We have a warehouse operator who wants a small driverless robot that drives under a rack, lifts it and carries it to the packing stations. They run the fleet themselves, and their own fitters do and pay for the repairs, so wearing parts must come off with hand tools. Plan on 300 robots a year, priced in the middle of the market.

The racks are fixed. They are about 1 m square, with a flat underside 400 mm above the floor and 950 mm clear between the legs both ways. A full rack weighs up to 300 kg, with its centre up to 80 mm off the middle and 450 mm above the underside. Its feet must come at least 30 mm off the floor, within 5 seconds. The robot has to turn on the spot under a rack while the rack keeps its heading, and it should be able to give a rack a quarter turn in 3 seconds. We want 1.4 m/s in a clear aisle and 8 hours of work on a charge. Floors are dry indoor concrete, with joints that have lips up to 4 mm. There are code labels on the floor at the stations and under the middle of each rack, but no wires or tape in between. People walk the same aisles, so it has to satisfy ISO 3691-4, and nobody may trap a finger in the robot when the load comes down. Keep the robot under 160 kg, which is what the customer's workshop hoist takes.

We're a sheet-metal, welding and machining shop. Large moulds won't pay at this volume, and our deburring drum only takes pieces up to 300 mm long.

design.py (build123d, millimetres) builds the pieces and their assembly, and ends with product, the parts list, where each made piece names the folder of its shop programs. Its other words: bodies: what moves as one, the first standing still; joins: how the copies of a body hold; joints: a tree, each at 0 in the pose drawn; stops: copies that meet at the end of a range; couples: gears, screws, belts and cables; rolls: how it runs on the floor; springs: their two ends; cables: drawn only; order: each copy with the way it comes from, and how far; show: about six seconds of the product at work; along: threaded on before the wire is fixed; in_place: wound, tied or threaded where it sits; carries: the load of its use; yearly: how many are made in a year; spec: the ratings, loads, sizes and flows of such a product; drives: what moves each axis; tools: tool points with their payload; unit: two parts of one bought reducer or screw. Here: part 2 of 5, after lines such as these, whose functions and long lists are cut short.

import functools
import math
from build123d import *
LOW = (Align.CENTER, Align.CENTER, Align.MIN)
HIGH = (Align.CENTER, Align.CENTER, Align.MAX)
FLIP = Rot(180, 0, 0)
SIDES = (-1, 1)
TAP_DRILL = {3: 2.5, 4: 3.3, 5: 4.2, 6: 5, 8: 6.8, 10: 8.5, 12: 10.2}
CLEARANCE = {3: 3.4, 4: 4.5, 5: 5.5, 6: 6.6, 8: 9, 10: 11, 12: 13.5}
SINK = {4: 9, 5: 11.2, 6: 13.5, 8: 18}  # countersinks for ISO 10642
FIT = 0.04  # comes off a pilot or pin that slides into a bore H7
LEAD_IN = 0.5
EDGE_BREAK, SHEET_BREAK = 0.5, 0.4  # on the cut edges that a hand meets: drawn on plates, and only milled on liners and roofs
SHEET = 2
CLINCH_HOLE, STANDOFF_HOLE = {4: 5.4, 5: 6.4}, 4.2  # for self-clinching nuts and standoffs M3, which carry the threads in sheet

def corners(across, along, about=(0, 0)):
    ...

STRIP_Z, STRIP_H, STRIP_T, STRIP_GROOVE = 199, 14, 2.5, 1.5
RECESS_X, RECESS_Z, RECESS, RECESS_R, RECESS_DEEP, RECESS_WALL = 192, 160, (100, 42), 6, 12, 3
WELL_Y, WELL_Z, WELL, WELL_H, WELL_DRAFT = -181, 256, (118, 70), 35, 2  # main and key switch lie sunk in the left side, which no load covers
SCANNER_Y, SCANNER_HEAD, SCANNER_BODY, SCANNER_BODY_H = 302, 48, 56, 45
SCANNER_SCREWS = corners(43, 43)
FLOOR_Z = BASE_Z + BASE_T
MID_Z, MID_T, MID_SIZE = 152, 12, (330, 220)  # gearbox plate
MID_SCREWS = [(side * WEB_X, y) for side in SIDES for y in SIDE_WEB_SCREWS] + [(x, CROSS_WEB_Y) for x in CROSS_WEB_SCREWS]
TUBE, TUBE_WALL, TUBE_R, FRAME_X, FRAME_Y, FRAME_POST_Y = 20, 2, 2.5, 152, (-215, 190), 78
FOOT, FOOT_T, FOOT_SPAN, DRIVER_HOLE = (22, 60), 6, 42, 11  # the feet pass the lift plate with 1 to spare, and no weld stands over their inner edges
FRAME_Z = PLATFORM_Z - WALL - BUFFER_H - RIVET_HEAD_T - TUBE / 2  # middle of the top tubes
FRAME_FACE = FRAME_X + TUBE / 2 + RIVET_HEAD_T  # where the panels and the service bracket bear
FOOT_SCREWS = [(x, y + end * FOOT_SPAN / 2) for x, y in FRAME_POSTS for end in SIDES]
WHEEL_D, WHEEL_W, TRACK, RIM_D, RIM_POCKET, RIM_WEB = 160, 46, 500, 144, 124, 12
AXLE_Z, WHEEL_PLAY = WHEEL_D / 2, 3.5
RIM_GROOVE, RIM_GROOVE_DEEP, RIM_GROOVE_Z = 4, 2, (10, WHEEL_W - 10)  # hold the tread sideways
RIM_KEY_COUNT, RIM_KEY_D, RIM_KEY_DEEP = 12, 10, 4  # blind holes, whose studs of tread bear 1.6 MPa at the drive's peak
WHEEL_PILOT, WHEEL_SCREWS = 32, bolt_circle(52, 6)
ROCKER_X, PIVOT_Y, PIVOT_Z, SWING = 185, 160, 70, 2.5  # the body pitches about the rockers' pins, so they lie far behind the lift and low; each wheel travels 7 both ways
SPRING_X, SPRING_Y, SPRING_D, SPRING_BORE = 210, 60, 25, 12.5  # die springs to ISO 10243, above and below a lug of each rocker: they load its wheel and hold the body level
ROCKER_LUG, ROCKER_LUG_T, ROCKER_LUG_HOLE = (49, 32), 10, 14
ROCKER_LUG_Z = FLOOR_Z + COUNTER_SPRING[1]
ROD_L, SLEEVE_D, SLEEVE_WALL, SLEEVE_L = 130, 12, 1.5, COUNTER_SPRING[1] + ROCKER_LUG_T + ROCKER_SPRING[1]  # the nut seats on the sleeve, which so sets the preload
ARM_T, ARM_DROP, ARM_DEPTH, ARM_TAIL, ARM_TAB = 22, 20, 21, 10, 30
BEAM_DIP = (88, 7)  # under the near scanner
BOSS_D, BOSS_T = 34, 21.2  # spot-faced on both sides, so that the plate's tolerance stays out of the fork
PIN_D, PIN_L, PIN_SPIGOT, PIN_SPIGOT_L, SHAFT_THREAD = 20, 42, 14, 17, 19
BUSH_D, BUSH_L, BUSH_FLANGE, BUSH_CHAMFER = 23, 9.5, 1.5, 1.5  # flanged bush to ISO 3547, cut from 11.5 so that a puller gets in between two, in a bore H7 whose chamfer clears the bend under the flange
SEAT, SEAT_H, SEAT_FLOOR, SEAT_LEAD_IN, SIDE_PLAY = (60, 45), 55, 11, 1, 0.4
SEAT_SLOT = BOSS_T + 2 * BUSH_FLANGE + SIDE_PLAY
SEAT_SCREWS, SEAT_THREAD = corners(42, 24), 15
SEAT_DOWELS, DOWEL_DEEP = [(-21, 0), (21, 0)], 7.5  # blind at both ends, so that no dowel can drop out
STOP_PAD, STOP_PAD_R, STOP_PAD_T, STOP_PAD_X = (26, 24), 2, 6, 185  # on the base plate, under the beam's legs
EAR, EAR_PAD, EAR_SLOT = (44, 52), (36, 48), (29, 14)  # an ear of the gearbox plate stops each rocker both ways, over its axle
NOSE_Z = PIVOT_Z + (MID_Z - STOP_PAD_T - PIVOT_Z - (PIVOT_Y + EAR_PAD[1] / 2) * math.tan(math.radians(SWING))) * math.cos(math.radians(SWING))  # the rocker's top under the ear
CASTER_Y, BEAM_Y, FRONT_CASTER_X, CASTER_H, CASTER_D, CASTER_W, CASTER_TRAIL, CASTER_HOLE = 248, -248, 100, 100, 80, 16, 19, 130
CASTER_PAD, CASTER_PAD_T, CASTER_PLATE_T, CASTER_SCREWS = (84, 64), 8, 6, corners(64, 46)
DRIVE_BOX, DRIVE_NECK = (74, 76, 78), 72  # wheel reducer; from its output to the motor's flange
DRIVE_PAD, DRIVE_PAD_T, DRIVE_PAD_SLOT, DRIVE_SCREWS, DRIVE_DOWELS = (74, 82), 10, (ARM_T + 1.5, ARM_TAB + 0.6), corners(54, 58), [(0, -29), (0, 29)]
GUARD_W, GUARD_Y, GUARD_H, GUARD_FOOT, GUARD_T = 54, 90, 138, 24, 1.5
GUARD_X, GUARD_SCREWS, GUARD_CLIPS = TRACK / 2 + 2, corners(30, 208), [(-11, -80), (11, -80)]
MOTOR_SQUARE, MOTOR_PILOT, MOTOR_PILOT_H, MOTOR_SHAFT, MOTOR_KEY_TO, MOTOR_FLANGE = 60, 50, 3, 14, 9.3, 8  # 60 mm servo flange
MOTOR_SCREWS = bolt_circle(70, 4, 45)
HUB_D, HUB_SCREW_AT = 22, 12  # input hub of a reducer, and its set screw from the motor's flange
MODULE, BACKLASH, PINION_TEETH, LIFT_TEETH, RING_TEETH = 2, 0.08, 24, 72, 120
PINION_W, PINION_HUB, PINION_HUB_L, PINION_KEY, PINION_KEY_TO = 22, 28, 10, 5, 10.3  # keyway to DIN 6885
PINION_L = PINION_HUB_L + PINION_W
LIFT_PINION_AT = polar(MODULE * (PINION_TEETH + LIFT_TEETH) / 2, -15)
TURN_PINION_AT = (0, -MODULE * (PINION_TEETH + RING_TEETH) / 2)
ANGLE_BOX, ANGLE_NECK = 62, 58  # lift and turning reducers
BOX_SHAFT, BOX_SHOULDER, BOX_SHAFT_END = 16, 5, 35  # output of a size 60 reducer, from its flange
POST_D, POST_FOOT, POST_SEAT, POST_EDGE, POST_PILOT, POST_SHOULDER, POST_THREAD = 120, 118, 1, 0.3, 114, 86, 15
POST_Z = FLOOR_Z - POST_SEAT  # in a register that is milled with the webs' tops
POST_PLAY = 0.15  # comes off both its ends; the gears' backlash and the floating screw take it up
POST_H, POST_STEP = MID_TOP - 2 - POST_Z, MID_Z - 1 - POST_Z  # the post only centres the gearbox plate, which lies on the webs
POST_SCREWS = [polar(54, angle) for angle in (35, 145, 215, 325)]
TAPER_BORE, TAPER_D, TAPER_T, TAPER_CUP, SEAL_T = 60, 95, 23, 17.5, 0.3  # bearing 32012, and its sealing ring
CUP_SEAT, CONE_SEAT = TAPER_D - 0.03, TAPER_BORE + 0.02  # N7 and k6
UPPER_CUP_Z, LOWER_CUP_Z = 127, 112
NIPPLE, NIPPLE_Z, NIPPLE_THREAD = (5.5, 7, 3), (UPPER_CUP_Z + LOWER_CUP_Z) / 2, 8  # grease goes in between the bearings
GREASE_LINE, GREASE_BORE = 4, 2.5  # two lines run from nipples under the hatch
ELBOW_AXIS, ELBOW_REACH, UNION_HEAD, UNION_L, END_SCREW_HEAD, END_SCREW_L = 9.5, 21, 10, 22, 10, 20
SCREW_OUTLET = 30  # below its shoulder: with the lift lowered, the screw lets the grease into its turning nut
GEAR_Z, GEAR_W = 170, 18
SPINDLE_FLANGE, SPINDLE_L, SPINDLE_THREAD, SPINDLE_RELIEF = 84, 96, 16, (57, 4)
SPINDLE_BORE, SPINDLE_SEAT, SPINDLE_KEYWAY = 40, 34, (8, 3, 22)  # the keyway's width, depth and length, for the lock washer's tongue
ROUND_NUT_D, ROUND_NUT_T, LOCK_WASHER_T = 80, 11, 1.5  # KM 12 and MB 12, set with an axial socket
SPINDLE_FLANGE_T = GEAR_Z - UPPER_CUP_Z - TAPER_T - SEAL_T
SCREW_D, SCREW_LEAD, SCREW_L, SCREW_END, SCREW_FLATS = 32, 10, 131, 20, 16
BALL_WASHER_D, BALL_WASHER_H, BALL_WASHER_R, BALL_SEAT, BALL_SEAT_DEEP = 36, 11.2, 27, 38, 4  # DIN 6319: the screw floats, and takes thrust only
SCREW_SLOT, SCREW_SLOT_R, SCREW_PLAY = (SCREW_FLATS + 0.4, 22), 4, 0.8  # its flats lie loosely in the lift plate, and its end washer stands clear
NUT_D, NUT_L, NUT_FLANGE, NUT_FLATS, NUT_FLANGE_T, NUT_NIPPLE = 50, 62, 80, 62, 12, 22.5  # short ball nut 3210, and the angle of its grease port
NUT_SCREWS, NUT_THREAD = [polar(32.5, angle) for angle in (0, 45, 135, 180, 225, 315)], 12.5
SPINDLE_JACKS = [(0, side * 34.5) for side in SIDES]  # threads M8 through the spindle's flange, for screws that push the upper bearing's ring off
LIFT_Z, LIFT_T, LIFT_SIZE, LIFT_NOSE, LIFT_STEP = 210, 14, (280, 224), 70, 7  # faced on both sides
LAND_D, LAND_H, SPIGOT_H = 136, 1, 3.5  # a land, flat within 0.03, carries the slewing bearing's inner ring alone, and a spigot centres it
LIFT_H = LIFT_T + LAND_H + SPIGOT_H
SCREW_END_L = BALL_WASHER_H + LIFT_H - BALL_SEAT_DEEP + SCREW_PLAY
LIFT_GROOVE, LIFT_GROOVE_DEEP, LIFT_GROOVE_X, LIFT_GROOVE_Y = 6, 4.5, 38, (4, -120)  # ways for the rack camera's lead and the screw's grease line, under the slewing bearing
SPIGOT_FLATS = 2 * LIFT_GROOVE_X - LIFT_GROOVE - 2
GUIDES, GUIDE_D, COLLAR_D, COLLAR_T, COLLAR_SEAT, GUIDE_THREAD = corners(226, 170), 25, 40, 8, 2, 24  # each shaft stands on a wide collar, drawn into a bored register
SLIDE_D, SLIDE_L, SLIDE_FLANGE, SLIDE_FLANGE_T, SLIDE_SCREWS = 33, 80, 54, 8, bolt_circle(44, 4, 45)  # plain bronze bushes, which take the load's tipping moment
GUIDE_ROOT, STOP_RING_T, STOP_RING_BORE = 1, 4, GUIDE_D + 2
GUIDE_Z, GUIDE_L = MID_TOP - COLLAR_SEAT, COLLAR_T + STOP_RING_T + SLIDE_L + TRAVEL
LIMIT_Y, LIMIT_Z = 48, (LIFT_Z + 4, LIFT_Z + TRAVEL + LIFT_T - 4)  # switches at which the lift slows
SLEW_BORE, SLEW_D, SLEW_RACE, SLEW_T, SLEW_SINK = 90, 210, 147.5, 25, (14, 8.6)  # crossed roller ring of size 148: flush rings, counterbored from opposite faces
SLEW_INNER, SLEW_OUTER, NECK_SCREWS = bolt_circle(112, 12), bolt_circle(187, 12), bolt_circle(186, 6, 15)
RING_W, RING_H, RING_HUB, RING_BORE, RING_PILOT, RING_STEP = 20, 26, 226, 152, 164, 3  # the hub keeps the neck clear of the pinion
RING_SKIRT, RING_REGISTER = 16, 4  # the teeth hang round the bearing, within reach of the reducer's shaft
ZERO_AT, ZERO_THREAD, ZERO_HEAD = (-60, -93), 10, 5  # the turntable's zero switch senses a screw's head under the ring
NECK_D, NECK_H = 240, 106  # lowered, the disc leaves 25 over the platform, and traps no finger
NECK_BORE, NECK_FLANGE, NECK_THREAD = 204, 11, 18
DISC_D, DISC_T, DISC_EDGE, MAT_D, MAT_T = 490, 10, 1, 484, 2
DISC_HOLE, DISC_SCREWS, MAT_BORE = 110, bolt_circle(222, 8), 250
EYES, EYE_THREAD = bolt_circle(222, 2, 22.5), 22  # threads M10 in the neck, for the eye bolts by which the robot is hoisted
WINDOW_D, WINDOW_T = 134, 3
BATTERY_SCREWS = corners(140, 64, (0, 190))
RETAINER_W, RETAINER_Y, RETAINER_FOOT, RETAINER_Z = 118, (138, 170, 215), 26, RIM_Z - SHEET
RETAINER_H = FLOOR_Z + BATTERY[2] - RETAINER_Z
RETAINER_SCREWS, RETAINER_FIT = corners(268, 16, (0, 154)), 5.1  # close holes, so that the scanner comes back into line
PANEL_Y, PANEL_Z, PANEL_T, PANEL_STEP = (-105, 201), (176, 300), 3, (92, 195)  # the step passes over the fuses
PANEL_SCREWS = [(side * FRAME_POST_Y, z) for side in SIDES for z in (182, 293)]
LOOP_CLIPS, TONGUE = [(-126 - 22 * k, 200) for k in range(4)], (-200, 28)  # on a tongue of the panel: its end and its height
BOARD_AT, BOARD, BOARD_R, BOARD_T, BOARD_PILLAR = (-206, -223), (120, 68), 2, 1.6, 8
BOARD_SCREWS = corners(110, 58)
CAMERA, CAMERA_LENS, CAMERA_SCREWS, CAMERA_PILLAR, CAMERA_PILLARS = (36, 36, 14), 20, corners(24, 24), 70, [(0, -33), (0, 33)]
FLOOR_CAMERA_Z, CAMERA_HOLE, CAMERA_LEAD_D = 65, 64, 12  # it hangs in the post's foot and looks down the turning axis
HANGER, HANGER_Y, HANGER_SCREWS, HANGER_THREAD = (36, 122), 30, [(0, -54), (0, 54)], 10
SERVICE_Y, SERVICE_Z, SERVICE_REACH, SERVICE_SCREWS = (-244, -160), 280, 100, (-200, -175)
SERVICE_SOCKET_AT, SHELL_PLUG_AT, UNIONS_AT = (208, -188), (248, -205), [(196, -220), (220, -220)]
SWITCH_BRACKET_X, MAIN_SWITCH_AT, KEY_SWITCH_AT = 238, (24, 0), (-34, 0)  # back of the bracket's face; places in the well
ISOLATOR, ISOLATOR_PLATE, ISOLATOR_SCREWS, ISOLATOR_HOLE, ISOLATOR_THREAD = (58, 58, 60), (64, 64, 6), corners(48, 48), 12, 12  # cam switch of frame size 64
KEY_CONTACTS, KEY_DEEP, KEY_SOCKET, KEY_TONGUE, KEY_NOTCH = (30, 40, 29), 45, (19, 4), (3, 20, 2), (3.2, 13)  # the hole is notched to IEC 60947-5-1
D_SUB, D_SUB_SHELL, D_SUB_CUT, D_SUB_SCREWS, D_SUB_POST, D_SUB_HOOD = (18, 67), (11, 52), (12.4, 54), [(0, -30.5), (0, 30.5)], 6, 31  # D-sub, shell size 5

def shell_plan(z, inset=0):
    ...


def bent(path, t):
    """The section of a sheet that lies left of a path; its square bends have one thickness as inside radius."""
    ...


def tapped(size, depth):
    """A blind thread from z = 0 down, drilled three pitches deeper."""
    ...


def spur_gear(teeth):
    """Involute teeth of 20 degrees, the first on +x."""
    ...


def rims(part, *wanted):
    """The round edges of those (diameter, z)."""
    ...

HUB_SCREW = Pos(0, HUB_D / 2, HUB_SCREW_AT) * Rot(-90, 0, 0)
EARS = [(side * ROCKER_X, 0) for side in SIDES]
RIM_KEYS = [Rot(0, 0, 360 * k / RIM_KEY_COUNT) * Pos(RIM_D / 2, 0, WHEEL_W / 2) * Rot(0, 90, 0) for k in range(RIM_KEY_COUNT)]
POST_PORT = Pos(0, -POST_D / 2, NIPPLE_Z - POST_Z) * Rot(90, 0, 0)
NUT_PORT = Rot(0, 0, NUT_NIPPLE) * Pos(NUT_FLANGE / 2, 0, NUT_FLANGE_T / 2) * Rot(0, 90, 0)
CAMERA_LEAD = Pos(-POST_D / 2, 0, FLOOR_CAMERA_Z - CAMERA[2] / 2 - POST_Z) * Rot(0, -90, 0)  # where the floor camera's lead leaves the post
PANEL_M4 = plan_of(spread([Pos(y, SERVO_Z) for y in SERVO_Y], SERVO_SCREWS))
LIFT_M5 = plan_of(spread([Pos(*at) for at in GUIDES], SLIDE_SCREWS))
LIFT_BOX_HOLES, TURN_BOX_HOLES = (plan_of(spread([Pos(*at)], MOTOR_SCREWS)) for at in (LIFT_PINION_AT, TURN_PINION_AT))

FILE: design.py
def make_frame_foot():
    with BuildPart() as foot:
        with BuildSketch():
            RectangleRounded(*FOOT, 3)
            Circle(4, mode=Mode.SUBTRACT)  # vents the post
            with GridLocations(0, FOOT_SPAN, 1, 2):
                Circle(CLEARANCE[6] / 2, mode=Mode.SUBTRACT)
        extrude(amount=FOOT_T)
    return foot.part


def make_drive_panel():
    """Carries two servo drives and takes their heat; x is the robot's y, and y its height."""
    with BuildPart() as panel:
        with BuildSketch():
            with Locations((sum(PANEL_Y) / 2, sum(PANEL_Z) / 2)):
                RectangleRounded(PANEL_Y[1] - PANEL_Y[0], PANEL_Z[1] - PANEL_Z[0], 5)
            with Locations(PANEL_STEP):
                RectangleRounded(PANEL_Y[1], PANEL_Z[0], 5, align=(Align.MIN, Align.MAX), mode=Mode.SUBTRACT)
            with Locations((TONGUE[0], LOOP_CLIPS[0][1])):  # holds the loops of the lift's cables and grease line
                RectangleRounded(-TONGUE[0], TONGUE[1], 5, align=(Align.MIN, Align.CENTER))
        extrude(amount=PANEL_T / 2, both=True)
        for d, spots in ((CLEARANCE[4], PANEL_SCREWS), (CLINCH_HOLE[4], PANEL_M4 + LOOP_CLIPS), (CLEARANCE[8], [(LIMIT_Y, z) for z in LIMIT_Z])):
            with Locations(*spots):
                Hole(d / 2)
    return panel.part


def make_service_bracket():
    """Under the hatch; x = 0 lies on the frame's rail, and z = 0 is its underside."""
    with BuildPart() as bracket:
        with BuildSketch(Plane.XZ.offset(-SERVICE_Y[0])):
            add(bent([(0, FRAME_Z + TUBE / 2 - 2 - SERVICE_Z), (0, 0), (SERVICE_REACH, 0)], SHEET))
        extrude(amount=SERVICE_Y[0] - SERVICE_Y[1])
        fillet(bracket.edges().filter_by(Axis.Z).group_by(Axis.X)[-1], 5)
        with Locations(*[Pos(0, y, FRAME_Z - SERVICE_Z) * Rot(0, 90, 0) for y in SERVICE_SCREWS]):
            Hole(CLEARANCE[4] / 2)
        for (x, y), size in ((SERVICE_SOCKET_AT, 16), *((spot, 10) for spot in UNIONS_AT)):
            with Locations((x - FRAME_FACE, y)):
                Hole(size / 2 + 0.2)
        with BuildSketch():  # the shell's socket
            with Locations((SHELL_PLUG_AT[0] - FRAME_FACE, SHELL_PLUG_AT[1])):
                RectangleRounded(*D_SUB_CUT, 2)
                with Locations(*D_SUB_SCREWS):
                    Circle(3.2 / 2)
        extrude(amount=SHEET, mode=Mode.SUBTRACT)
    return bracket.part


def switch_holes():
    with BuildSketch() as holes:
        with Locations(MAIN_SWITCH_AT):
            Circle(ISOLATOR_HOLE / 2)
            with Locations(*ISOLATOR_SCREWS):
                Circle(CLEARANCE[4] / 2)
        with Locations(KEY_SWITCH_AT):
            Circle(22.4 / 2)
            Rectangle(*KEY_NOTCH, align=(Align.CENTER, Align.MIN))
    return holes.sketch


def make_switch_bracket():
    """Hangs from the left rail, behind the shell's window; y is up, and z = 0 is the back of its face."""
    edge, rail = WELL[1] / 2 + RECESS_WALL + SHEET, FRAME_FACE - SWITCH_BRACKET_X
    with BuildPart() as bracket:
        with BuildSketch(Plane.YZ):
            add(bent([(-edge, 0), (edge, 0), (edge, rail), (FRAME_Z + TUBE / 2 - 2 - WELL_Z, rail)], SHEET))
        extrude(amount=WELL[0] / 2 + RECESS_WALL, both=True)
        fillet(bracket.edges().filter_by(Axis.Z).group_by(Axis.Y)[0], 5)
        with Locations(*[(WELL_Y - y, FRAME_Z - WELL_Z) for y in SERVICE_SCREWS]):
            Hole(CLEARANCE[4] / 2)
        extrude(switch_holes(), amount=SHEET, mode=Mode.SUBTRACT)
    return bracket.part


def well_body(wall):
    """The well's hollow, grown by that wall."""
    with BuildPart() as body:
        with BuildSketch(Plane.XY.offset(WELL_H)):
            RectangleRounded(WELL[0] + 2 * wall, WELL[1] + 2 * wall, RECESS_R + wall)
        extrude(amount=RECESS_WALL - wall - WELL_H, taper=WELL_DRAFT)
        fillet(body.faces().sort_by(Axis.Z)[0].edges(), 1 + wall)
    return body.part


def make_switch_well():
    """Clamped under the two switches. It keeps fingers out of the shell, and ends short of it so that the shell's feet pass."""
    with BuildPart() as well:
        add(well_body(RECESS_WALL))
        add(well_body(0), mode=Mode.SUBTRACT)
        extrude(switch_holes(), amount=RECESS_WALL, mode=Mode.SUBTRACT)
    return well.part


def make_battery_retainer():
    """Straps the battery down; its tongue carries the navigation scanner."""
    wide, high, toe, tip = RETAINER_W, RETAINER_H, RETAINER_W + RETAINER_FOOT, SCANNER_Y + SCANNER_BODY / 2
    front, heel, back = RETAINER_Y
    with BuildPart() as retainer:
        with BuildSketch(Plane.XZ.offset(-front)):
            add(bent([(-toe, 0), (-wide - SHEET, 0), (-wide - SHEET, high), (wide + SHEET, high), (wide + SHEET, 0), (toe, 0)], SHEET))
        extrude(amount=front - back)
        with BuildSketch(Plane.YZ):  # the legs keep clear of the tray
            Polygon((heel, 0), (back, 0), (back, high - 50), (heel, 10), align=None)
        extrude(amount=toe, both=True, mode=Mode.SUBTRACT)
        with BuildSketch(Plane.XY.offset(high)):
            Polygon((-100, back), (100, back), (100, back + 20), (34, tip - 60), (34, tip), (-34, tip), (-34, tip - 60), (-100, back + 20), align=None)
        extrude(amount=SHEET)
        for d, spots in ((CLEARANCE[5], BATTERY_SCREWS + RETAINER_SCREWS[1::2]), (RETAINER_FIT, RETAINER_SCREWS[::2])):
            with Locations(*spots):
                Hole(d / 2)
        with Locations((0, SCANNER_Y)):
            Hole(SCANNER_HEAD / 2 + 0.5)
            with Locations(*SCANNER_SCREWS):
                Hole(CLEARANCE[3] / 2)
    return retainer.part


def make_camera_plate():
    with BuildPart() as plate:
        with BuildSketch():
            RectangleRounded(38, 80, 5)
            for size, spots in ((4, CAMERA_PILLARS), (3, CAMERA_SCREWS)):
                with Locations(*spots):
                    Circle(CLEARANCE[size] / 2, mode=Mode.SUBTRACT)
        extrude(amount=SHEET)
    return plate.part


def make_camera_hanger():
    """Holds the floor camera in the post's foot, and roofs it against grease; z = 0 is the underside of its flanges."""
    toe, high = HANGER[1] / 2, FLOOR_CAMERA_Z - POST_Z + SHEET
    with BuildPart() as hanger:
        with BuildSketch(Plane.YZ):
            add(bent([(-toe, 0), (-HANGER_Y, 0), (-HANGER_Y, high), (HANGER_Y, high), (HANGER_Y, 0), (toe, 0)], SHEET))
        extrude(amount=HANGER[0] / 2, both=True)
        for size, spots in ((4, HANGER_SCREWS), (3, CAMERA_SCREWS)):
            with Locations(*spots):
                Hole(CLEARANCE[size] / 2)
    return hanger.part


# ---------------------------------------------------------------- running gear

def arm_blank(points, rounded):
    """An arm lying flat, with its pivot at the origin."""
    with BuildPart() as blank:
        with BuildSketch() as side:
            Polygon(*points, align=None)
            fillet([side.vertices().sort_by_distance((*spot, 0))[0] for spot in rounded], 10)
        extrude(amount=ARM_T / 2, both=True)
    return blank.part


def swing_arm(blank):
    with BuildPart() as arm:
        add(blank)
        with Locations(Pos(0, 0, BOSS_T / 2), FLIP * Pos(0, 0, BOSS_T / 2)):
            Cylinder(BOSS_D / 2, ARM_T, align=LOW, mode=Mode.SUBTRACT)
        Hole(BUSH_D / 2)
        chamfer(rims(arm, (BUSH_D, BOSS_T / 2), (BUSH_D, -BOSS_T / 2)), BUSH_CHAMFER)
    return arm.part


def rocker_arm_blank():
    drive_end, drive_step = (-PIVOT_Y + end * DRIVE_PAD[1] / 2 for end in SIDES)
    tab_start, tab_end = (-PIVOT_Y + end * ARM_TAB / 2 for end in SIDES)
    caster_step, tail = CASTER_Y - PIVOT_Y - CASTER_PAD[1] / 2, CASTER_Y - PIVOT_Y + ARM_TAIL
    drive, caster, nose = AXLE_Z + DRIVE_BOX[2] / 2 + DRIVE_PAD_T - PIVOT_Z, CASTER_H + CASTER_PAD_T - PIVOT_Z, NOSE_Z - PIVOT_Z
    back = [(tail, caster + ARM_DEPTH), (10, caster + ARM_DEPTH), (drive_step + 18, drive + ARM_DEPTH), (drive_step + 4, drive + ARM_DEPTH), (drive_step - 10, nose)]
    tab = [(tab_start, drive), (tab_start, drive + 1 - DRIVE_PAD_T), (tab_end, drive + 1 - DRIVE_PAD_T), (tab_end, drive)]
    lug_step, lug = SPRING_Y + ROCKER_LUG[1] / 2 - PIVOT_Y, ROCKER_LUG_Z - PIVOT_Z
    rebate = [(drive_step, drive), (drive_step, lug + ROCKER_LUG_T), (lug_step, lug + ROCKER_LUG_T), (lug_step, lug)]
    belly = [(-ARM_DROP, -ARM_DROP), (ARM_DROP, -ARM_DROP), (caster_step, caster - CASTER_PAD_T), (caster_step, caster), (tail, caster)]
    return arm_blank([(drive_end + 6, nose), (drive_end + 6, drive), *tab, *rebate, *belly, *back], back + belly[:2])


def make_rocker_arm():
    with BuildPart() as arm:
        add(swing_arm(rocker_arm_blank()))
        with Locations(Pos(-PIVOT_Y, NOSE_Z - PIVOT_Z) * Rot(-90, 0, 0)):  # M8, for the limiter
            Hole(4)
    return arm.part


def caster_beam_blank():
    """Each leg's sole slopes, and so meets its stop pad flat."""
    step, end = (FRONT_CASTER_X + side * CASTER_PAD[0] / 2 for side in SIDES)
    caster = CASTER_H + CASTER_PAD_T - PIVOT_Z
    top, (wide, deep) = caster + ARM_DEPTH, BEAM_DIP
    heel, toe = (tuple(Vector(STOP_PAD_X + side * (STOP_PAD[0] / 2 - 2), FLOOR_Z + STOP_PAD_T - PIVOT_Z).rotate(Axis.Z, SWING))[:2] for side in SIDES)
    half = [(ARM_DROP, -ARM_DROP), (step, caster - CASTER_PAD_T), (step, caster), (heel[0], caster), heel, toe, (toe[0], top), (wide / 2 + deep, top), (wide / 2, top - deep)]
    return arm_blank(half + [(-x, y) for x, y in half[::-1]], [(side * half[k][0], half[k][1]) for side in SIDES for k in (0, 3, 6, 7, 8)])


def make_caster_beam():
    return swing_arm(caster_beam_blank())


def pad(size, t, screws, d):
    with BuildPart() as plate:
        with BuildSketch():
            RectangleRounded(*size, 6)
            with Locations(*screws):
                Circle(d / 2, mode=Mode.SUBTRACT)
        extrude(amount=t)
    return plate.part


def drive_pad_blank(t):
    with BuildPart() as blank:
        add(pad(DRIVE_PAD, t, DRIVE_SCREWS, CLEARANCE[8]))
        Box(*DRIVE_PAD_SLOT, t, align=LOW, mode=Mode.SUBTRACT)  # takes the rocker's tab
    return blank.part


def make_drive_pad():
    """Its underside is faced, and reamed for the reducer's dowels, square to the rocker's pivot."""
    with BuildPart() as plate:
        add(drive_pad_blank(DRIVE_PAD_T))
        with Locations(*DRIVE_DOWELS):
            Cylinder(3, DOWEL_DEEP, align=LOW, mode=Mode.SUBTRACT)
    return plate.part


def make_caster_pad():
    return pad(CASTER_PAD, CASTER_PAD_T, CASTER_SCREWS, 8)  # M8: the caster is screwed on from below


def make_rocker_lug():
    """Welded into a rebate under the arm; the springs' axis is the origin, and +x is outward."""
    with BuildPart() as lug:
        with BuildSketch():
            with Locations((ROCKER_X - ARM_T / 2 - SPRING_X, 0)):
                RectangleRounded(*ROCKER_LUG, 3, align=(Align.MIN, Align.CENTER))
            Circle(ROCKER_LUG_HOLE / 2, mode=Mode.SUBTRACT)
        extrude(amount=ROCKER_LUG_T)
    return lug.part


def make_rod_sleeve():
    with BuildPart() as sleeve:
        Cylinder(SLEEVE_D / 2, SLEEVE_L, align=LOW)
        Hole(SLEEVE_D / 2 - SLEEVE_WALL)
    return sleeve.part


def make_pivot_seat():
    with BuildPart() as seat:
        Box(*SEAT, SEAT_H, align=LOW)
        with Locations((0, 0, SEAT_FLOOR)):
            Box(SEAT_SLOT, SEAT[1], SEAT_H, align=LOW, mode=Mode.SUBTRACT)
        chamfer(seat.edges().filter_by(Axis.Y).group_by(Axis.Z)[-1].sort_by(Axis.X)[1:3], SEAT_LEAD_IN)
        with Locations(Pos(SEAT[0] / 2, 0, PIVOT_Z - FLOOR_Z) * Rot(0, 90, 0)):
            CounterSinkHole(PIN_D / 2, PIN_D / 2 + LEAD_IN, SEAT[0] / 2, 90)
            Hole(PIN_SPIGOT / 2)
        with Locations(*[Pos(*spot) * FLIP for spot in SEAT_SCREWS]):
            add(tapped(8, SEAT_THREAD), mode=Mode.SUBTRACT)
        with Locations(*SEAT_DOWELS):
            Cylinder(3, DOWEL_DEEP, align=LOW, mode=Mode.SUBTRACT)
    return seat.part


def make_stop_pad():
    with BuildPart() as rubber:
        with BuildSketch():
            RectangleRounded(*STOP_PAD, STOP_PAD_R)
        extrude(amount=STOP_PAD_T)
    return rubber.part


def make_ear_pad():
    with BuildPart() as rubber:
        with BuildSketch():
            RectangleRounded(*EAR_PAD, STOP_PAD_R)
            SlotOverall(*EAR_SLOT, rotation=90, mode=Mode.SUBTRACT)
        extrude(amount=STOP_PAD_T)
    return rubber.part


def make_pivot_pin():
    """z = 0 is its shoulder. The screw clamps one cheek against it, and so can't draw the fork shut."""
    with BuildPart() as pin:
        Cylinder((PIN_D - FIT) / 2, PIN_L, align=LOW)
        Cylinder((PIN_SPIGOT - FIT) / 2, PIN_SPIGOT_L, align=HIGH)
        chamfer(rims(pin, (PIN_D - FIT, PIN_L), (PIN_D - FIT, 0), (PIN_SPIGOT - FIT, -PIN_SPIGOT_L)), LEAD_IN)
        with Locations(Pos(0, 0, -PIN_SPIGOT_L) * FLIP):
            add(tapped(8, SHAFT_THREAD), mode=Mode.SUBTRACT)
    return pin.part


def tread_seat():
    """The rim's outside, with the grooves and holes that key the tread."""
    with BuildPart() as seat:
        Cylinder(RIM_D / 2, WHEEL_W, align=LOW)
        with BuildSketch(Plane.XZ):
            with Locations(*[(RIM_D / 2, z) for z in RIM_GROOVE_Z]):
                Rectangle(2 * RIM_GROOVE_DEEP, RIM_GROOVE)
        revolve(axis=Axis.Z, mode=Mode.SUBTRACT)
        with Locations(*RIM_KEYS):
            Hole(RIM_KEY_D / 2, RIM_KEY_DEEP)
    return seat.part


def make_wheel_rim():
    with BuildPart() as rim:
        add(tread_seat())
        with Locations((0, 0, RIM_WEB)):
            Cylinder(RIM_POCKET / 2, WHEEL_W, align=LOW, mode=Mode.SUBTRACT)
        Hole(WHEEL_PILOT / 2)
        chamfer(rims(rim, (WHEEL_PILOT, 0), (RIM_POCKET, WHEEL_W)), 1)
        with Locations(*WHEEL_SCREWS):
            Hole(CLEARANCE[8] / 2)
    return rim.part


def make_tyre():
    """A polyurethane tread, moulded onto its blasted and primed rim."""
    with BuildPart() as tyre:
        Cylinder(WHEEL_D / 2, WHEEL_W, align=LOW)
        fillet(tyre.edges().filter_by(GeomType.CIRCLE), 4)
        add(tread_seat(), mode=Mode.SUBTRACT)
    return tyre.part


def make_wheel_guard():
    toe = GUARD_Y + GUARD_FOOT
    with BuildPart() as guard:
        with BuildSketch(Plane.YZ):
            add(bent([(-toe, 0), (-GUARD_Y, 0), (-GUARD_Y, GUARD_H), (GUARD_Y, GUARD_H), (GUARD_Y, 0), (toe, 0)], GUARD_T))
        extrude(amount=GUARD_W / 2, both=True)
        for d, spots in ((CLEARANCE[5], GUARD_SCREWS), (CLINCH_HOLE[4], GUARD_CLIPS)):
            with Locations(*spots):
                Hole(d / 2)
    return guard.part


# ---------------------------------------------------------------- lift

def make_lift_post():
    upper, lower = (z - POST_Z for z in (UPPER_CUP_Z, LOWER_CUP_Z))
    with BuildPart() as post:
        with Locations((0, 0, 2 * POST_SEAT)):
            Cylinder(POST_D / 2, POST_STEP - 2 * POST_SEAT, align=LOW)
        Cylinder((POST_FOOT - POST_PLAY) / 2, 2 * POST_SEAT, align=LOW)
        Cylinder((POST_PILOT - POST_PLAY) / 2, POST_H, align=LOW)
        Hole(POST_SHOULDER / 2)
        with Locations((0, 0, upper)):  # seats of two bearings 32012, back to back
            Cylinder(CUP_SEAT / 2, POST_H, align=LOW, mode=Mode.SUBTRACT)
        Cylinder(CUP_SEAT / 2, lower, align=LOW, mode=Mode.SUBTRACT)
        Cylinder(TAPER_D / 2 + 0.5, lower - TAPER_T, align=LOW, mode=Mode.SUBTRACT)
        chamfer(rims(post, (CUP_SEAT, POST_H), (POST_PILOT - POST_PLAY, POST_H), (TAPER_D + 1, 0)), LEAD_IN)
        chamfer(rims(post, (POST_FOOT - POST_PLAY, 0)), POST_EDGE)
        for size, depth, spots in ((6, POST_THREAD, POST_SCREWS), (4, HANGER_THREAD, HANGER_SCREWS)):
            with Locations(*[Pos(*spot) * FLIP for spot in spots]):
                add(tapped(size, depth), mode=Mode.SUBTRACT)
        with Locations(POST_PORT):
            Hole(3, NIPPLE_THREAD)
            Hole(TAP_DRILL[6] / 2, POST_D / 4)
        with Locations(CAMERA_LEAD):
            Hole(CAMERA_LEAD_D / 2, POST_D / 4)
    return post.part


def make_lift_spindle():
    """Carries the lift gear and the ball nut; z = 0 is its top."""
    with BuildPart() as spindle:
        Cylinder(SPINDLE_FLANGE / 2, SPINDLE_FLANGE_T, align=HIGH)
        Cylinder(TAPER_BORE / 2, SPINDLE_L, align=HIGH)  # M60 x 2 at the end
        Cylinder(CONE_SEAT / 2, SPINDLE_L - SPINDLE_THREAD - SPINDLE_RELIEF[1], align=HIGH)
        with Locations((0, 0, SPINDLE_THREAD - SPINDLE_L)):  # thread relief
            Cylinder(TAPER_BORE / 2, SPINDLE_RELIEF[1], align=LOW, mode=Mode.SUBTRACT)
            Cylinder(SPINDLE_RELIEF[0] / 2, SPINDLE_RELIEF[1], align=LOW)
        Hole(SPINDLE_BORE / 2)
        Hole(NUT_D / 2, SPINDLE_SEAT)
        chamfer(rims(spindle, (TAPER_BORE, -SPINDLE_L)), 1.5)
        chamfer(rims(spindle, (NUT_D, 0), (SPINDLE_FLANGE, 0)), LEAD_IN)
        wide, deep, long = SPINDLE_KEYWAY
        with BuildSketch(Plane.YZ.offset(TAPER_BORE / 2 - deep)):
            with Locations((0, -SPINDLE_L)):
                SlotOverall(2 * long, wide, rotation=90)
        extrude(amount=2 * deep, mode=Mode.SUBTRACT)
        with Locations(*NUT_SCREWS):
            add(tapped(8, NUT_THREAD), mode=Mode.SUBTRACT)
        with Locations(*SPINDLE_JACKS):  # M8
            Hole(4, SPINDLE_FLANGE_T + 1)
    return spindle.part


def lift_gear_blank():
    with BuildPart() as blank:
        Cylinder(MODULE * (LIFT_TEETH + 2) / 2, GEAR_W, align=LOW)
        Hole(NUT_D / 2)
        chamfer(rims(blank, (NUT_D, 0), (NUT_D, GEAR_W)), LEAD_IN)
    return blank.part


def make_lift_gear():
    with BuildPart() as gear:
        add(lift_gear_blank())
        with BuildSketch():
            add(spur_gear(LIFT_TEETH))
        extrude(amount=GEAR_W, mode=Mode.INTERSECT)
        with Locations(*NUT_SCREWS):
            Hole(CLEARANCE[8] / 2)
    return gear.part


def pinion_blank():
    with BuildPart() as blank:
        Cylinder(PINION_HUB / 2, PINION_HUB_L, align=LOW)
        with Locations((0, 0, PINION_HUB_L)):
            Cylinder(MODULE * (PINION_TEETH + 2) / 2, PINION_W, align=LOW)
        Hole(BOX_SHAFT / 2)
        chamfer(rims(blank, (BOX_SHAFT, 0), (BOX_SHAFT, PINION_L)), LEAD_IN)
    return blank.part

def make_pinion():
    with BuildPart() as pinion:
        add(pinion_blank())
        with BuildSketch():
            add(spur_gear(PINION_TEETH))
            Rectangle(PINION_KEY_TO, PINION_KEY, align=(Align.MIN, Align.CENTER), mode=Mode.SUBTRACT)
        extrude(amount=PINION_L, mode=Mode.INTERSECT)
    return pinion.part


def gearbox_plate_blank():
    with BuildPart() as blank:
        with BuildSketch() as plan:
            RectangleRounded(*MID_SIZE, 6)
            RectangleRounded(2 * ROCKER_X + EAR[0], EAR[1], 6)
            fillet([plan.vertices().sort_by_distance((*spot, 0))[0] for spot in corners(MID_SIZE[0], EAR[1])], 6)
            with Locations(*EARS):
                SlotOverall(*EAR_SLOT, rotation=90, mode=Mode.SUBTRACT)
        extrude(amount=MID_T)
        for d, spots in ((POST_PILOT, [(0, 0)]), (MOTOR_PILOT, [LIFT_PINION_AT])):
            with Locations(*spots):
                Hole(d / 2)
    return blank.part


def make_gearbox_plate():
    with BuildPart() as plate:
        add(gearbox_plate_blank())
        for d, spots in ((CLEARANCE[12], GUIDES), (CLEARANCE[6], MID_SCREWS), (6, FOOT_SCREWS)):
            with Locations(*spots):
                Hole(d / 2)
        with Locations(*[(*spot, MID_T) for spot in GUIDES]):
            Hole(COLLAR_D / 2, COLLAR_SEAT)
        chamfer(rims(plate, (POST_PILOT, 0), (MOTOR_PILOT, 0), (COLLAR_D, MID_T)), LEAD_IN)  # post and reducer enter from below
        with Locations(*[(*spot, MID_T) for spot in LIFT_BOX_HOLES]):
            CounterSinkHole(CLEARANCE[5] / 2, SINK[5] / 2, MID_T, 90)
    return plate.part


def make_guide_shaft():
    """z = 0 is the underside of its collar."""
    with BuildPart() as shaft:
        Cylinder(GUIDE_D / 2, GUIDE_L, align=LOW)
        Cylinder((COLLAR_D - FIT) / 2, COLLAR_T, align=LOW)
        fillet(rims(shaft, (GUIDE_D, COLLAR_T)), GUIDE_ROOT)
        chamfer(rims(shaft, (GUIDE_D, GUIDE_L)), 1)
        chamfer(rims(shaft, (COLLAR_D - FIT, 0)), LEAD_IN)
        for size, depth, end in ((8, SHAFT_THREAD, Pos(0, 0, GUIDE_L)), (12, GUIDE_THREAD, FLIP)):
            with Locations(end):
                add(tapped(size, depth), mode=Mode.SUBTRACT)
    return shaft.part


def make_stop_ring():
    with BuildPart() as ring:
        Cylinder(COLLAR_D / 2, STOP_RING_T, align=LOW)
        Hole(STOP_RING_BORE / 2)
    return ring.part


def lift_plate_blank(t):
    with BuildPart() as blank:
        with BuildSketch() as plan:
            RectangleRounded(*LIFT_SIZE, SLIDE_FLANGE / 2)
            with Locations((0, TURN_PINION_AT[1] - LIFT_NOSE / 2)):  # nose for the turning drive
                RectangleRounded(LIFT_NOSE, 2 * LIFT_NOSE, 14, align=(Align.CENTER, Align.MIN))
            fillet([plan.vertices().sort_by_distance((side * LIFT_NOSE / 2, -LIFT_SIZE[1] / 2, 0))[0] for side in SIDES], 12)
        extrude(amount=t)
        for d, spots in ((MOTOR_PILOT, [TURN_PINION_AT]), (SLIDE_D, GUIDES)):
            with Locations(*spots):
                Hole(d / 2)
    return blank.part


def spigot_plan():
    with BuildSketch() as plan:
        Circle((SLEW_BORE - FIT) / 2)
        Rectangle(SPIGOT_FLATS, SLEW_D, mode=Mode.INTERSECT)
    return plan.sketch


def make_lift_plate():
    with BuildPart() as plate:
        Cylinder((SLEW_BORE - FIT) / 2, LIFT_H, align=LOW)
        chamfer(rims(plate, (SLEW_BORE - FIT, LIFT_H)), LEAD_IN)
        extrude(spigot_plan(), amount=LIFT_H, mode=Mode.INTERSECT)
        Cylinder(LAND_D / 2, LIFT_T + LAND_H, align=LOW)
        add(lift_plate_blank(LIFT_T))
        with Locations((0, -LIFT_SIZE[1] / 2)):  # the turning reducer sits up in the nose
            Box(2 * LIFT_NOSE, 2 * LIFT_NOSE, LIFT_STEP, align=(Align.CENTER, Align.MAX, Align.MIN), mode=Mode.SUBTRACT)
        Cylinder(BALL_SEAT / 2, BALL_SEAT_DEEP, align=LOW, mode=Mode.SUBTRACT)
        with BuildSketch():
            RectangleRounded(*SCREW_SLOT, SCREW_SLOT_R)
        extrude(amount=LIFT_H, mode=Mode.SUBTRACT)
        chamfer(rims(plate, (SLIDE_D, 0), (BALL_SEAT, 0), (MOTOR_PILOT, LIFT_STEP)), LEAD_IN)
        for d, spots in ((8, SLEW_INNER + [ZERO_AT]), (5, LIFT_M5), (4, CAMERA_PILLARS), (CLEARANCE[5], TURN_BOX_HOLES)):
            with Locations(*spots):
                Hole(d / 2)
        with BuildSketch(Plane.XY.offset(LIFT_T - LIFT_GROOVE_DEEP)):
            for side in SIDES:
                SlotCenterPoint((side * LIFT_GROOVE_X, sum(LIFT_GROOVE_Y) / 2), (side * LIFT_GROOVE_X, LIFT_GROOVE_Y[0]), LIFT_GROOVE)
        extrude(amount=LIFT_H, mode=Mode.SUBTRACT)
    return plate.part


# ---------------------------------------------------------------- turntable

def ring_gear_blank():
    with BuildPart() as blank:
        Cylinder(MODULE * (RING_TEETH + 2) / 2, RING_W, align=LOW)
        Cylinder(RING_HUB / 2, RING_H, align=LOW)
        Cylinder((RING_PILOT - FIT) / 2, RING_H + RING_STEP, align=LOW)  # centres the neck
        Cylinder(SLEW_D / 2, RING_SKIRT, align=LOW, mode=Mode.SUBTRACT)  # centres on the bearing
        Cylinder(SLEW_D / 2 + LEAD_IN, RING_SKIRT - RING_REGISTER, align=LOW, mode=Mode.SUBTRACT)
        with Locations((0, 0, RING_SKIRT - RING_REGISTER)):
            Cone(SLEW_D / 2 + LEAD_IN, SLEW_D / 2, LEAD_IN, align=LOW, mode=Mode.SUBTRACT)
        Hole(RING_BORE / 2)
        chamfer(rims(blank, (RING_PILOT - FIT, RING_H + RING_STEP)), LEAD_IN)
    return blank.part


def make_ring_gear():
    with BuildPart() as gear:
        add(ring_gear_blank())
        with BuildSketch():
            add(spur_gear(RING_TEETH))
        extrude(amount=RING_H + RING_STEP, mode=Mode.INTERSECT)
        with Locations(*SLEW_OUTER, *NECK_SCREWS):  # M8: the bearing is screwed on from below, the neck from above
            Hole(4)
        with Locations(Pos(*ZERO_AT) * FLIP):
            add(tapped(5, ZERO_THREAD), mode=Mode.SUBTRACT)
    return gear.part


def make_neck():
    with BuildPart() as neck:
        Cylinder(NECK_D / 2, NECK_H, align=LOW)
        with Locations((0, 0, NECK_FLANGE)):
            Cylinder(NECK_BORE / 2, NECK_H, align=LOW, mode=Mode.SUBTRACT)
        Hole(RING_PILOT / 2)
        chamfer(rims(neck, (RING_PILOT, 0), (NECK_D, 0), (NECK_D, NECK_H), (NECK_BORE, NECK_H)), 1)
        with Locations(*NECK_SCREWS):
            Hole(CLEARANCE[8] / 2)
        for size, depth, spots in ((8, NECK_THREAD, DISC_SCREWS), (10, EYE_THREAD, EYES)):
            with Locations(*[(*spot, NECK_H) for spot in spots]):
                add(tapped(size, depth), mode=Mode.SUBTRACT)
    return neck.part


def load_disc_blank():
    with BuildPart() as blank:
        Cylinder(DISC_D / 2, DISC_T, align=LOW)
        Hole(DISC_HOLE / 2)  # the rack camera looks through it
        with Locations(*EYES):
            Hole(CLEARANCE[10] / 2)
    return blank.part


def make_load_disc():
    with BuildPart() as disc:
        add(load_disc_blank())
        chamfer(rims(disc, (DISC_D, 0), (DISC_D, DISC_T)), DISC_EDGE)
        chamfer(rims(disc, (DISC_HOLE, DISC_T), (CLEARANCE[10], DISC_T)), EDGE_BREAK)
        with Locations(*[(*spot, DISC_T) for spot in DISC_SCREWS]):
            CounterSinkHole(CLEARANCE[8] / 2, SINK[8] / 2, DISC_T, 90)
    return disc.part


def make_camera_window():
    with BuildPart() as window:
        Cylinder(WINDOW_D / 2, WINDOW_T, align=LOW)
    return window.part


def make_grip_mat():
    with BuildPart() as mat:
        Cylinder(MAT_D / 2, MAT_T, align=LOW)
        Hole(MAT_BORE / 2)
    return mat.part


def make_io_board():
    with BuildPart() as board:
        with BuildSketch():
            RectangleRounded(*BOARD, BOARD_R)
            with Locations(*BOARD_SCREWS):
                Circle(3.2 / 2, mode=Mode.SUBTRACT)
        extrude(amount=BOARD_T)
    return board.part


# ---------------------------------------------------------------- bought drive parts

def servo_motor(length):
    """Flange on z = 0, shaft up; brake and encoder lie under the tail cap, the plugs on +y."""
    with BuildPart() as motor:
        with BuildSketch():
            RectangleRounded(MOTOR_SQUARE, MOTOR_SQUARE, 3)
        extrude(amount=22 - length)
        with BuildSketch(Plane.XY.offset(22 - length)):
            RectangleRounded(MOTOR_SQUARE - 4, MOTOR_SQUARE - 4, 6)
        extrude(amount=-22)
        with BuildSketch(Plane.XY.offset(-MOTOR_FLANGE)):  # flutes over the flange's screws
            with Locations(*corners(MOTOR_SQUARE, MOTOR_SQUARE)):
                RectangleRounded(22, 22, 5)
        extrude(amount=-length, mode=Mode.SUBTRACT)
        Cylinder(MOTOR_PILOT / 2 - FIT / 2, MOTOR_PILOT_H, align=LOW)
        with Locations(*[(0, MOTOR_SQUARE / 2, z) for z in motor_plugs(length)]):
            Box(20, 24, 15)
        with Locations(*MOTOR_SCREWS):
            Hole(CLEARANCE[5] / 2)
        with Locations((0, 0, -12)):
            Cylinder(16.5, length - 40, align=HIGH, mode=Mode.SUBTRACT)
        Cylinder(MOTOR_SHAFT / 2 + 0.05, 2 * (length - 12), mode=Mode.SUBTRACT)
    return motor.part


def motor_plugs(length):
    """Where power and encoder plugs lie along a motor."""
    return 50 - length, 30 - length


def servo_rotor(length):
    with BuildPart() as rotor:
        with Locations((0, 0, 26)):
            Cylinder(MOTOR_SHAFT / 2, length + 13.8, align=HIGH)
        chamfer(rims(rotor, (MOTOR_SHAFT, 26)), LEAD_IN)
        with BuildSketch(Plane.YZ):  # its key
            with Locations((0, 15)):
                SlotOverall(18, PINION_KEY - FIT / 2, rotation=90)
        extrude(amount=MOTOR_KEY_TO - 0.3)
        with Locations((0, 0, -12.2)):
            Cylinder(16, length - 40.4, align=HIGH)
    return rotor.part


def reducer_housing(size, low, axis, neck, nose, key_turn=0):
    """A right-angle planetary reducer. Its output leaves by z = 0, and the motor comes from +y, that far below."""
    with BuildPart() as housing:
        Box(*size, low, align=HIGH)
        chamfer(housing.edges().filter_by(Axis.Z), 2)
        with Locations((0, neck / 2, -axis)):
            Box(MOTOR_SQUARE, neck, MOTOR_SQUARE)
        if nose:
            Cylinder(MOTOR_PILOT / 2 - FIT / 2, nose, align=LOW)
            chamfer(rims(housing, (MOTOR_PILOT - FIT, nose)), LEAD_IN)
        with Locations((0, 0, 8 - low)):
            Cylinder(10.05, low + nose, align=LOW, mode=Mode.SUBTRACT)
        with Locations((0, 0, -axis - 12)):  # room of the bevel stage
            Cylinder(24.5, 35, align=LOW, mode=Mode.SUBTRACT)
        with Locations(Pos(0, neck, -axis) * Rot(-90, 0, 0)):
            Cylinder(MOTOR_PILOT / 2, 4, align=HIGH, mode=Mode.SUBTRACT)
            Cylinder(HUB_D / 2 + 0.3, neck - 20, align=HIGH, mode=Mode.SUBTRACT)
            with Locations(Pos(0, 0, -HUB_SCREW_AT) * Rot(0, 0, key_turn) * Rot(0, 90, 0)):  # lets a key in to the hub's set screw
                Hole(3.5)
            with Locations(*MOTOR_SCREWS):
                Cylinder(2.5, 11, align=HIGH, mode=Mode.SUBTRACT)
    return housing.part


def reducer_input(neck):
    """The keyed hub for the motor's shaft, with its bevel pinion; z = 0 is the motor's flange."""
    with BuildPart() as hub:
        with Locations((0, 0, 4.2)):
            Cylinder(HUB_D / 2, neck - 28.2, align=LOW)
        with Locations((0, 0, neck - 24)):
            Cone(HUB_D / 2, 5.5, 12, align=LOW)
        with Locations(HUB_SCREW):
            Cylinder(2, HUB_D / 2, align=HIGH, mode=Mode.SUBTRACT)
        Cylinder(MOTOR_SHAFT / 2, 27, align=LOW, mode=Mode.SUBTRACT)
        Box(MOTOR_KEY_TO, PINION_KEY, 27, align=(Align.MIN, Align.CENTER, Align.MIN), mode=Mode.SUBTRACT)
    return hub.part


def reducer_output(low, axis, top):
    """The output shaft with its crown wheel."""
    with BuildPart() as shaft:
        with Locations((0, 0, 8.2 - low)):
            Cylinder(10, low + top - 8.2, align=LOW)
        with Locations((0, 0, 6 - axis)):
            Cone(12, 24, 5.5, align=LOW)
        with Locations((0, 0, 11.5 - axis)):
            Cylinder(24, 11.3, align=LOW)
    return shaft.part


def make_wheel_reducer():
    across, along, high = DRIVE_BOX
    with BuildPart() as housing:
        add(reducer_housing((high, along), across, across / 2, DRIVE_NECK, 0))
        Cylinder(33.1, 12.2, align=HIGH, mode=Mode.SUBTRACT)
        for d, depth, spots in ((8, 13, DRIVE_SCREWS), (6, DOWEL_DEEP, DRIVE_DOWELS)):
            with Locations(*[Pos(side * high / 2, y, x - across / 2) * Rot(0, side * 90, 0) for side in SIDES for x, y in spots]):
                Cylinder(d / 2, depth, align=HIGH, mode=Mode.SUBTRACT)
    return housing.part


def make_wheel_reducer_output():
    face = TRACK / 2 - WHEEL_W / 2 - ROCKER_X - DRIVE_BOX[0] / 2
    with BuildPart() as shaft:
        add(reducer_output(DRIVE_BOX[0], DRIVE_BOX[0] / 2, 0))
        with Locations((0, 0, face)):
            Cylinder(33, face + 12, align=HIGH)
            Cylinder((WHEEL_PILOT - FIT) / 2, 8, align=LOW)
            with Locations(*WHEEL_SCREWS):
                Cylinder(4, 16, align=HIGH, mode=Mode.SUBTRACT)
        chamfer(rims(shaft, (WHEEL_PILOT - FIT, face + 8)), LEAD_IN)
    return shaft.part


def pinion_reducer(low, axis, key_turn=0):
    with BuildPart() as housing:
        add(reducer_housing((ANGLE_BOX, ANGLE_BOX), low, axis, ANGLE_NECK, MOTOR_PILOT_H, key_turn))
        with Locations(*MOTOR_SCREWS):
            Cylinder(2.5, 13, align=HIGH, mode=Mode.SUBTRACT)
    return housing.part


def pinion_reducer_output(low, axis):
    with BuildPart() as shaft:
        add(reducer_output(low, axis, BOX_SHOULDER))
        Cylinder((BOX_SHAFT - FIT / 2) / 2, BOX_SHAFT_END, align=LOW)
        chamfer(rims(shaft, (BOX_SHAFT - FIT / 2, BOX_SHAFT_END)), LEAD_IN)
        with BuildSketch(Plane.YZ):  # its key
            with Locations((0, (BOX_SHOULDER + BOX_SHAFT_END) / 2)):
                SlotOverall(25, PINION_KEY - FIT / 2, rotation=90)
        extrude(amount=PINION_KEY_TO - 0.3)
        with Locations((0, 0, BOX_SHAFT_END)):
            Cylinder(2.5, 13, align=HIGH, mode=Mode.SUBTRACT)
    return shaft.part


def make_caster_plate():
    with BuildPart() as plate:
        with BuildSketch():
            RectangleRounded(*CASTER_PAD, 6)
            with Locations(*CASTER_SCREWS):
                Circle(CLEARANCE[8] / 2, mode=Mode.SUBTRACT)
        extrude(amount=-CASTER_PLATE_T)
        Cylinder(27, 8, align=HIGH)  # upper race
        Cylinder(8, 11, align=HIGH)  # king pin
    return plate.part


def make_caster_fork():
    axle = (0, CASTER_TRAIL, CASTER_D / 2 - CASTER_H)
    with BuildPart() as fork:
        with BuildSketch(Plane.YZ):
            Polygon((-20, -12), (CASTER_TRAIL - 9, axle[2] - 8), (CASTER_TRAIL + 12, axle[2] - 8), (CASTER_TRAIL + 12, axle[2] + 10), (24, -12), align=None)
        extrude(amount=5.8, both=True)
        with Locations((0, 0, -8.05)):  # lower race
            Cylinder(28, 5.5, align=HIGH)
        Cylinder(8.05, 11.1, align=HIGH, mode=Mode.SUBTRACT)
        with Locations(Pos(*axle) * Rot(0, 90, 0)):
            Cylinder(6, 2 * CASTER_W + 10)
            with Locations(*[(0, 0, side * (CASTER_W + 3.6)) for side in SIDES]):
                Cylinder(10, 3)
    return fork.part


def make_caster_wheel():
    """Along z, from the fork's leg outward."""
    with BuildPart() as wheel:
        Cylinder(CASTER_D / 2, CASTER_W, align=LOW)
        fillet(wheel.edges().filter_by(GeomType.CIRCLE), 3)
        with Locations((0, 0, CASTER_W - 4)):
            Cylinder(CASTER_D / 2 - 10, 4, align=LOW, mode=Mode.SUBTRACT)
        Hole(6.03)
    return wheel.part


def make_pivot_bush():
    with BuildPart() as bush:
        Cylinder(15, BUSH_FLANGE, align=LOW)
        Cylinder(BUSH_D / 2, BUSH_L - BUSH_FLANGE, align=HIGH)
        Hole(PIN_D / 2 + 0.01)
    return bush.part


def make_taper_cup():
    """Its back lies on z = 0."""
    with BuildPart() as cup:
        Cylinder(TAPER_D / 2, TAPER_CUP, align=LOW)
        fillet(rims(cup, (TAPER_D, 0)), 1.5)
        Cone(40.05, 45.05, TAPER_CUP, align=LOW, mode=Mode.SUBTRACT)
    return cup.part


def make_taper_cone():
    """With its rollers and cage as one ring."""
    with BuildPart() as cone:
        with BuildSketch(Plane.XZ):
            Polygon((TAPER_BORE / 2, 0), (35, 0), (35, 1.75), (40.5, 1.75), (45, TAPER_CUP), (39, TAPER_CUP + 2), (39, TAPER_T), (TAPER_BORE / 2, TAPER_T), align=None)
        revolve(axis=Axis.Z)
        fillet(rims(cone, (TAPER_BORE, TAPER_T)), 1.5)
    return cone.part


def make_bearing_seal():
    """Clamped on the cone's back, which is z = 0; its lip runs on the cup."""
    lip = TAPER_CUP - TAPER_T
    with BuildPart() as seal:
        with BuildSketch(Plane.XZ):
            Polygon((CONE_SEAT / 2, 0), (43, 0), (46, -3), (46, lip), (46 + SEAL_T, lip), (46 + SEAL_T, -2.9), (43.1, SEAL_T), (CONE_SEAT / 2, SEAL_T), align=None)
        revolve(axis=Axis.Z)
    return seal.part


def make_lock_washer():
    """Its tongue lies in the spindle's keyway, and one tab is bent into a slot of the nut; the other tabs are left off."""
    wide, deep, _ = SPINDLE_KEYWAY
    with BuildPart() as ring:
        Cylinder(ROUND_NUT_D / 2 - 1, LOCK_WASHER_T, align=LOW)
        Hole(TAPER_BORE / 2 + 0.1)
        with Locations((TAPER_BORE / 2 - deep + 0.5, 0)):
            Box(2 * deep, wide - 0.3, LOCK_WASHER_T, align=(Align.MIN, Align.CENTER, Align.MIN))
        with Locations((0, ROUND_NUT_D / 2 - 1.75)):
            Box(6.6, LOCK_WASHER_T, 6, align=LOW)
    return ring.part


def make_spindle_nut():
    with BuildPart() as nut:
        Cylinder(ROUND_NUT_D / 2, ROUND_NUT_T, align=LOW)
        chamfer(rims(nut, (ROUND_NUT_D, ROUND_NUT_T)), 3)
        Hole(TAPER_BORE / 2)
        with PolarLocations(ROUND_NUT_D / 2, 4):
            Box(6, 7, 2 * ROUND_NUT_T, mode=Mode.SUBTRACT)
    return nut.part


def make_ball_screw():
    """z = 0 is the shoulder under the spherical washer. Its end comes machined, with the way for the grease."""
    with BuildPart() as screw:
        Cylinder(SCREW_D / 2, SCREW_L, align=HIGH)  # the ball thread, at its major diameter
        Cylinder(SCREW_END / 2, SCREW_END_L, align=LOW)
        with Locations(*[(side * (SCREW_FLATS + SCREW_END) / 2, 0, BALL_WASHER_H - 1.5) for side in SIDES]):
            Box(SCREW_END, SCREW_END, SCREW_END_L, align=LOW, mode=Mode.SUBTRACT)
        chamfer(rims(screw, (SCREW_D, -SCREW_L)), LEAD_IN)
        chamfer(screw.edges().group_by(Axis.Z)[-1], 1)
        with Locations((0, 0, SCREW_END_L)):
            Cylinder(5, 24, align=HIGH, mode=Mode.SUBTRACT)
            Cylinder(2, SCREW_END_L + SCREW_OUTLET + 3, align=HIGH, mode=Mode.SUBTRACT)
        with Locations(Pos(0, 0, -SCREW_OUTLET) * Rot(90, 0, 0)):
            Cylinder(GREASE_BORE / 2, SCREW_D, align=LOW, mode=Mode.SUBTRACT)
    return screw.part


def ball_washer(low, high, bore, mode):
    """One of the pair: both end at the same sphere."""
    with BuildPart() as ring:
        with Locations((0, 0, low)):
            Cylinder(BALL_WASHER_D / 2, high - low, align=LOW)
        with Locations((0, 0, 8.4 - BALL_WASHER_R)):
            Sphere(BALL_WASHER_R, mode=mode)
        Hole(bore / 2)
    return ring.part


def make_ball_nut():
    with BuildPart() as nut:
        Cylinder(NUT_FLANGE / 2, NUT_FLANGE_T, align=LOW)
        Box(NUT_FLANGE, NUT_FLATS, NUT_FLANGE_T, align=LOW, mode=Mode.INTERSECT)
        Cylinder((NUT_D - FIT) / 2, NUT_L - NUT_FLANGE_T, align=HIGH)
        chamfer(rims(nut, (NUT_D - FIT, NUT_FLANGE_T - NUT_L)), 1)
        Hole(SCREW_D / 2 + 0.05)
        with Locations(*NUT_SCREWS):
            Hole(CLEARANCE[8] / 2)
        with Locations(NUT_PORT):
            Hole(3, NIPPLE_THREAD)
            Hole(1.5, NUT_FLANGE / 2)
    return nut.part


def make_grease_nipple():
    """DIN 71412 A, M6."""
    deep, flats, body = NIPPLE
    head = [(0, 0), (3, 0), (2.45, 1.4), (2.45, 2.8), (3.25, 3.8), (3.25, 4.9), (1.6, 7.5), (0, 7.5)]
    with BuildPart() as nipple:
        Cylinder(3, deep, align=HIGH)
        chamfer(rims(nipple, (6, -deep)), 0.6)
        with BuildSketch():
            RegularPolygon(flats / 2, 6, major_radius=False, rotation=30)
        extrude(amount=body)
        with BuildSketch(Plane.XZ):
            with Locations((0, body)):
                Polygon(*head, align=None)
        revolve(axis=Axis.Z)
        with Locations((0, 0, body + head[-1][1])):
            Cylinder(1, 1, mode=Mode.SUBTRACT)
            with Locations((0, 0, -0.9)):
                Sphere(0.9)  # the ball that closes it
        with Locations((0, 0, -deep)):
            Cylinder(1.25, deep + body, align=LOW, mode=Mode.SUBTRACT)
    return nipple.part


def make_grease_elbow():
    """Its taper thread M6 points down, and the line leaves along +x."""
    with BuildPart() as elbow:
        Cylinder(3, NIPPLE[0], align=HIGH)
        Box(9, 9, ELBOW_AXIS + 4.5, align=LOW)
        with Locations(Pos(0, 0, ELBOW_AXIS) * Rot(0, 90, 0)):
            Cylinder(4, ELBOW_REACH, align=LOW)
        with BuildSketch(Plane.YZ.offset(ELBOW_REACH)):  # union nut
            with Locations((0, ELBOW_AXIS)):
                RegularPolygon(5, 6, major_radius=False)
        extrude(amount=-10)
        with Locations((0, 0, ELBOW_AXIS + 2)):
            Cylinder(1.5, 2 * ELBOW_AXIS, align=HIGH, mode=Mode.SUBTRACT)
        with Locations(Pos(0, 0, ELBOW_AXIS) * Rot(0, 90, 0)):
            Cylinder(GREASE_BORE / 2, ELBOW_REACH, align=LOW, mode=Mode.SUBTRACT)
    return elbow.part


def hollow_stud(flats, head, length):
    """A hexagon, tapped M6, on a hollow stud M10."""
    with BuildPart() as stud:
        with BuildSketch():
            RegularPolygon(flats / 2, 6, major_radius=False)
        extrude(amount=head)
        Cylinder(5, length, align=HIGH)
        chamfer(rims(stud, (10, -length)), LEAD_IN)
        Hole(GREASE_BORE / 2)
        with Locations((0, 0, head)):
            Hole(3, NIPPLE_THREAD)
    return stud.part


def die_spring(sizes):
    return washer(SPRING_BORE, SPRING_D, sizes[1])


def make_guide_bush():
    """z = 0 is the flange's seat, under the lift plate."""
    low = GUIDE_Z + COLLAR_T + STOP_RING_T - LIFT_Z
    with BuildPart() as bush:
        with Locations((0, 0, low)):
            Cylinder((SLIDE_D - FIT / 2) / 2, SLIDE_L, align=LOW)
        Cylinder(SLIDE_FLANGE / 2, SLIDE_FLANGE_T, align=HIGH)
        Hole(GUIDE_D / 2 + 0.04)
        chamfer(rims(bush, (SLIDE_D - FIT / 2, low + SLIDE_L), (GUIDE_D + 0.08, low)), LEAD_IN)
        with Locations(*SLIDE_SCREWS):
            Hole(CLEARANCE[5] / 2)
    return bush.part


def make_slewing_inner_ring():
    with BuildPart() as ring:
        Cylinder(SLEW_RACE / 2 - 0.5, SLEW_T, align=LOW)
        with BuildSketch(Plane.XZ):  # the crossed rollers, as one ring
            with Locations((SLEW_RACE / 2, SLEW_T / 2)):
                Rectangle(10, 10, rotation=45)
        revolve(axis=Axis.Z)
        Hole(SLEW_BORE / 2)
        with Locations(*[(*spot, SLEW_T) for spot in SLEW_INNER]):
            CounterBoreHole(CLEARANCE[8] / 2, SLEW_SINK[0] / 2, SLEW_SINK[1])
    return ring.part


def make_slewing_outer_ring():
    with BuildPart() as ring:
        Cylinder((SLEW_D - FIT) / 2, SLEW_T, align=LOW)
        Hole(SLEW_RACE / 2 + 0.5)
        with BuildSketch(Plane.XZ):
            with Locations((SLEW_RACE / 2, SLEW_T / 2)):
                Rectangle(10.06, 10.06, rotation=45)
        revolve(axis=Axis.Z, mode=Mode.SUBTRACT)
        with Locations(*[Pos(*spot) * FLIP for spot in SLEW_OUTER]):
            CounterBoreHole(CLEARANCE[8] / 2, SLEW_SINK[0] / 2, SLEW_SINK[1])
    return ring.part


# ---------------------------------------------------------------- bought electrics

def make_light_strip():
    with BuildPart() as strip:
        with BuildSketch():
            add(shell_plan(STRIP_Z, STRIP_GROOVE - STRIP_T))
            add(shell_plan(STRIP_Z, STRIP_GROOVE), mode=Mode.SUBTRACT)
        extrude(amount=STRIP_H / 2 - 0.1, both=True)
    return strip.part
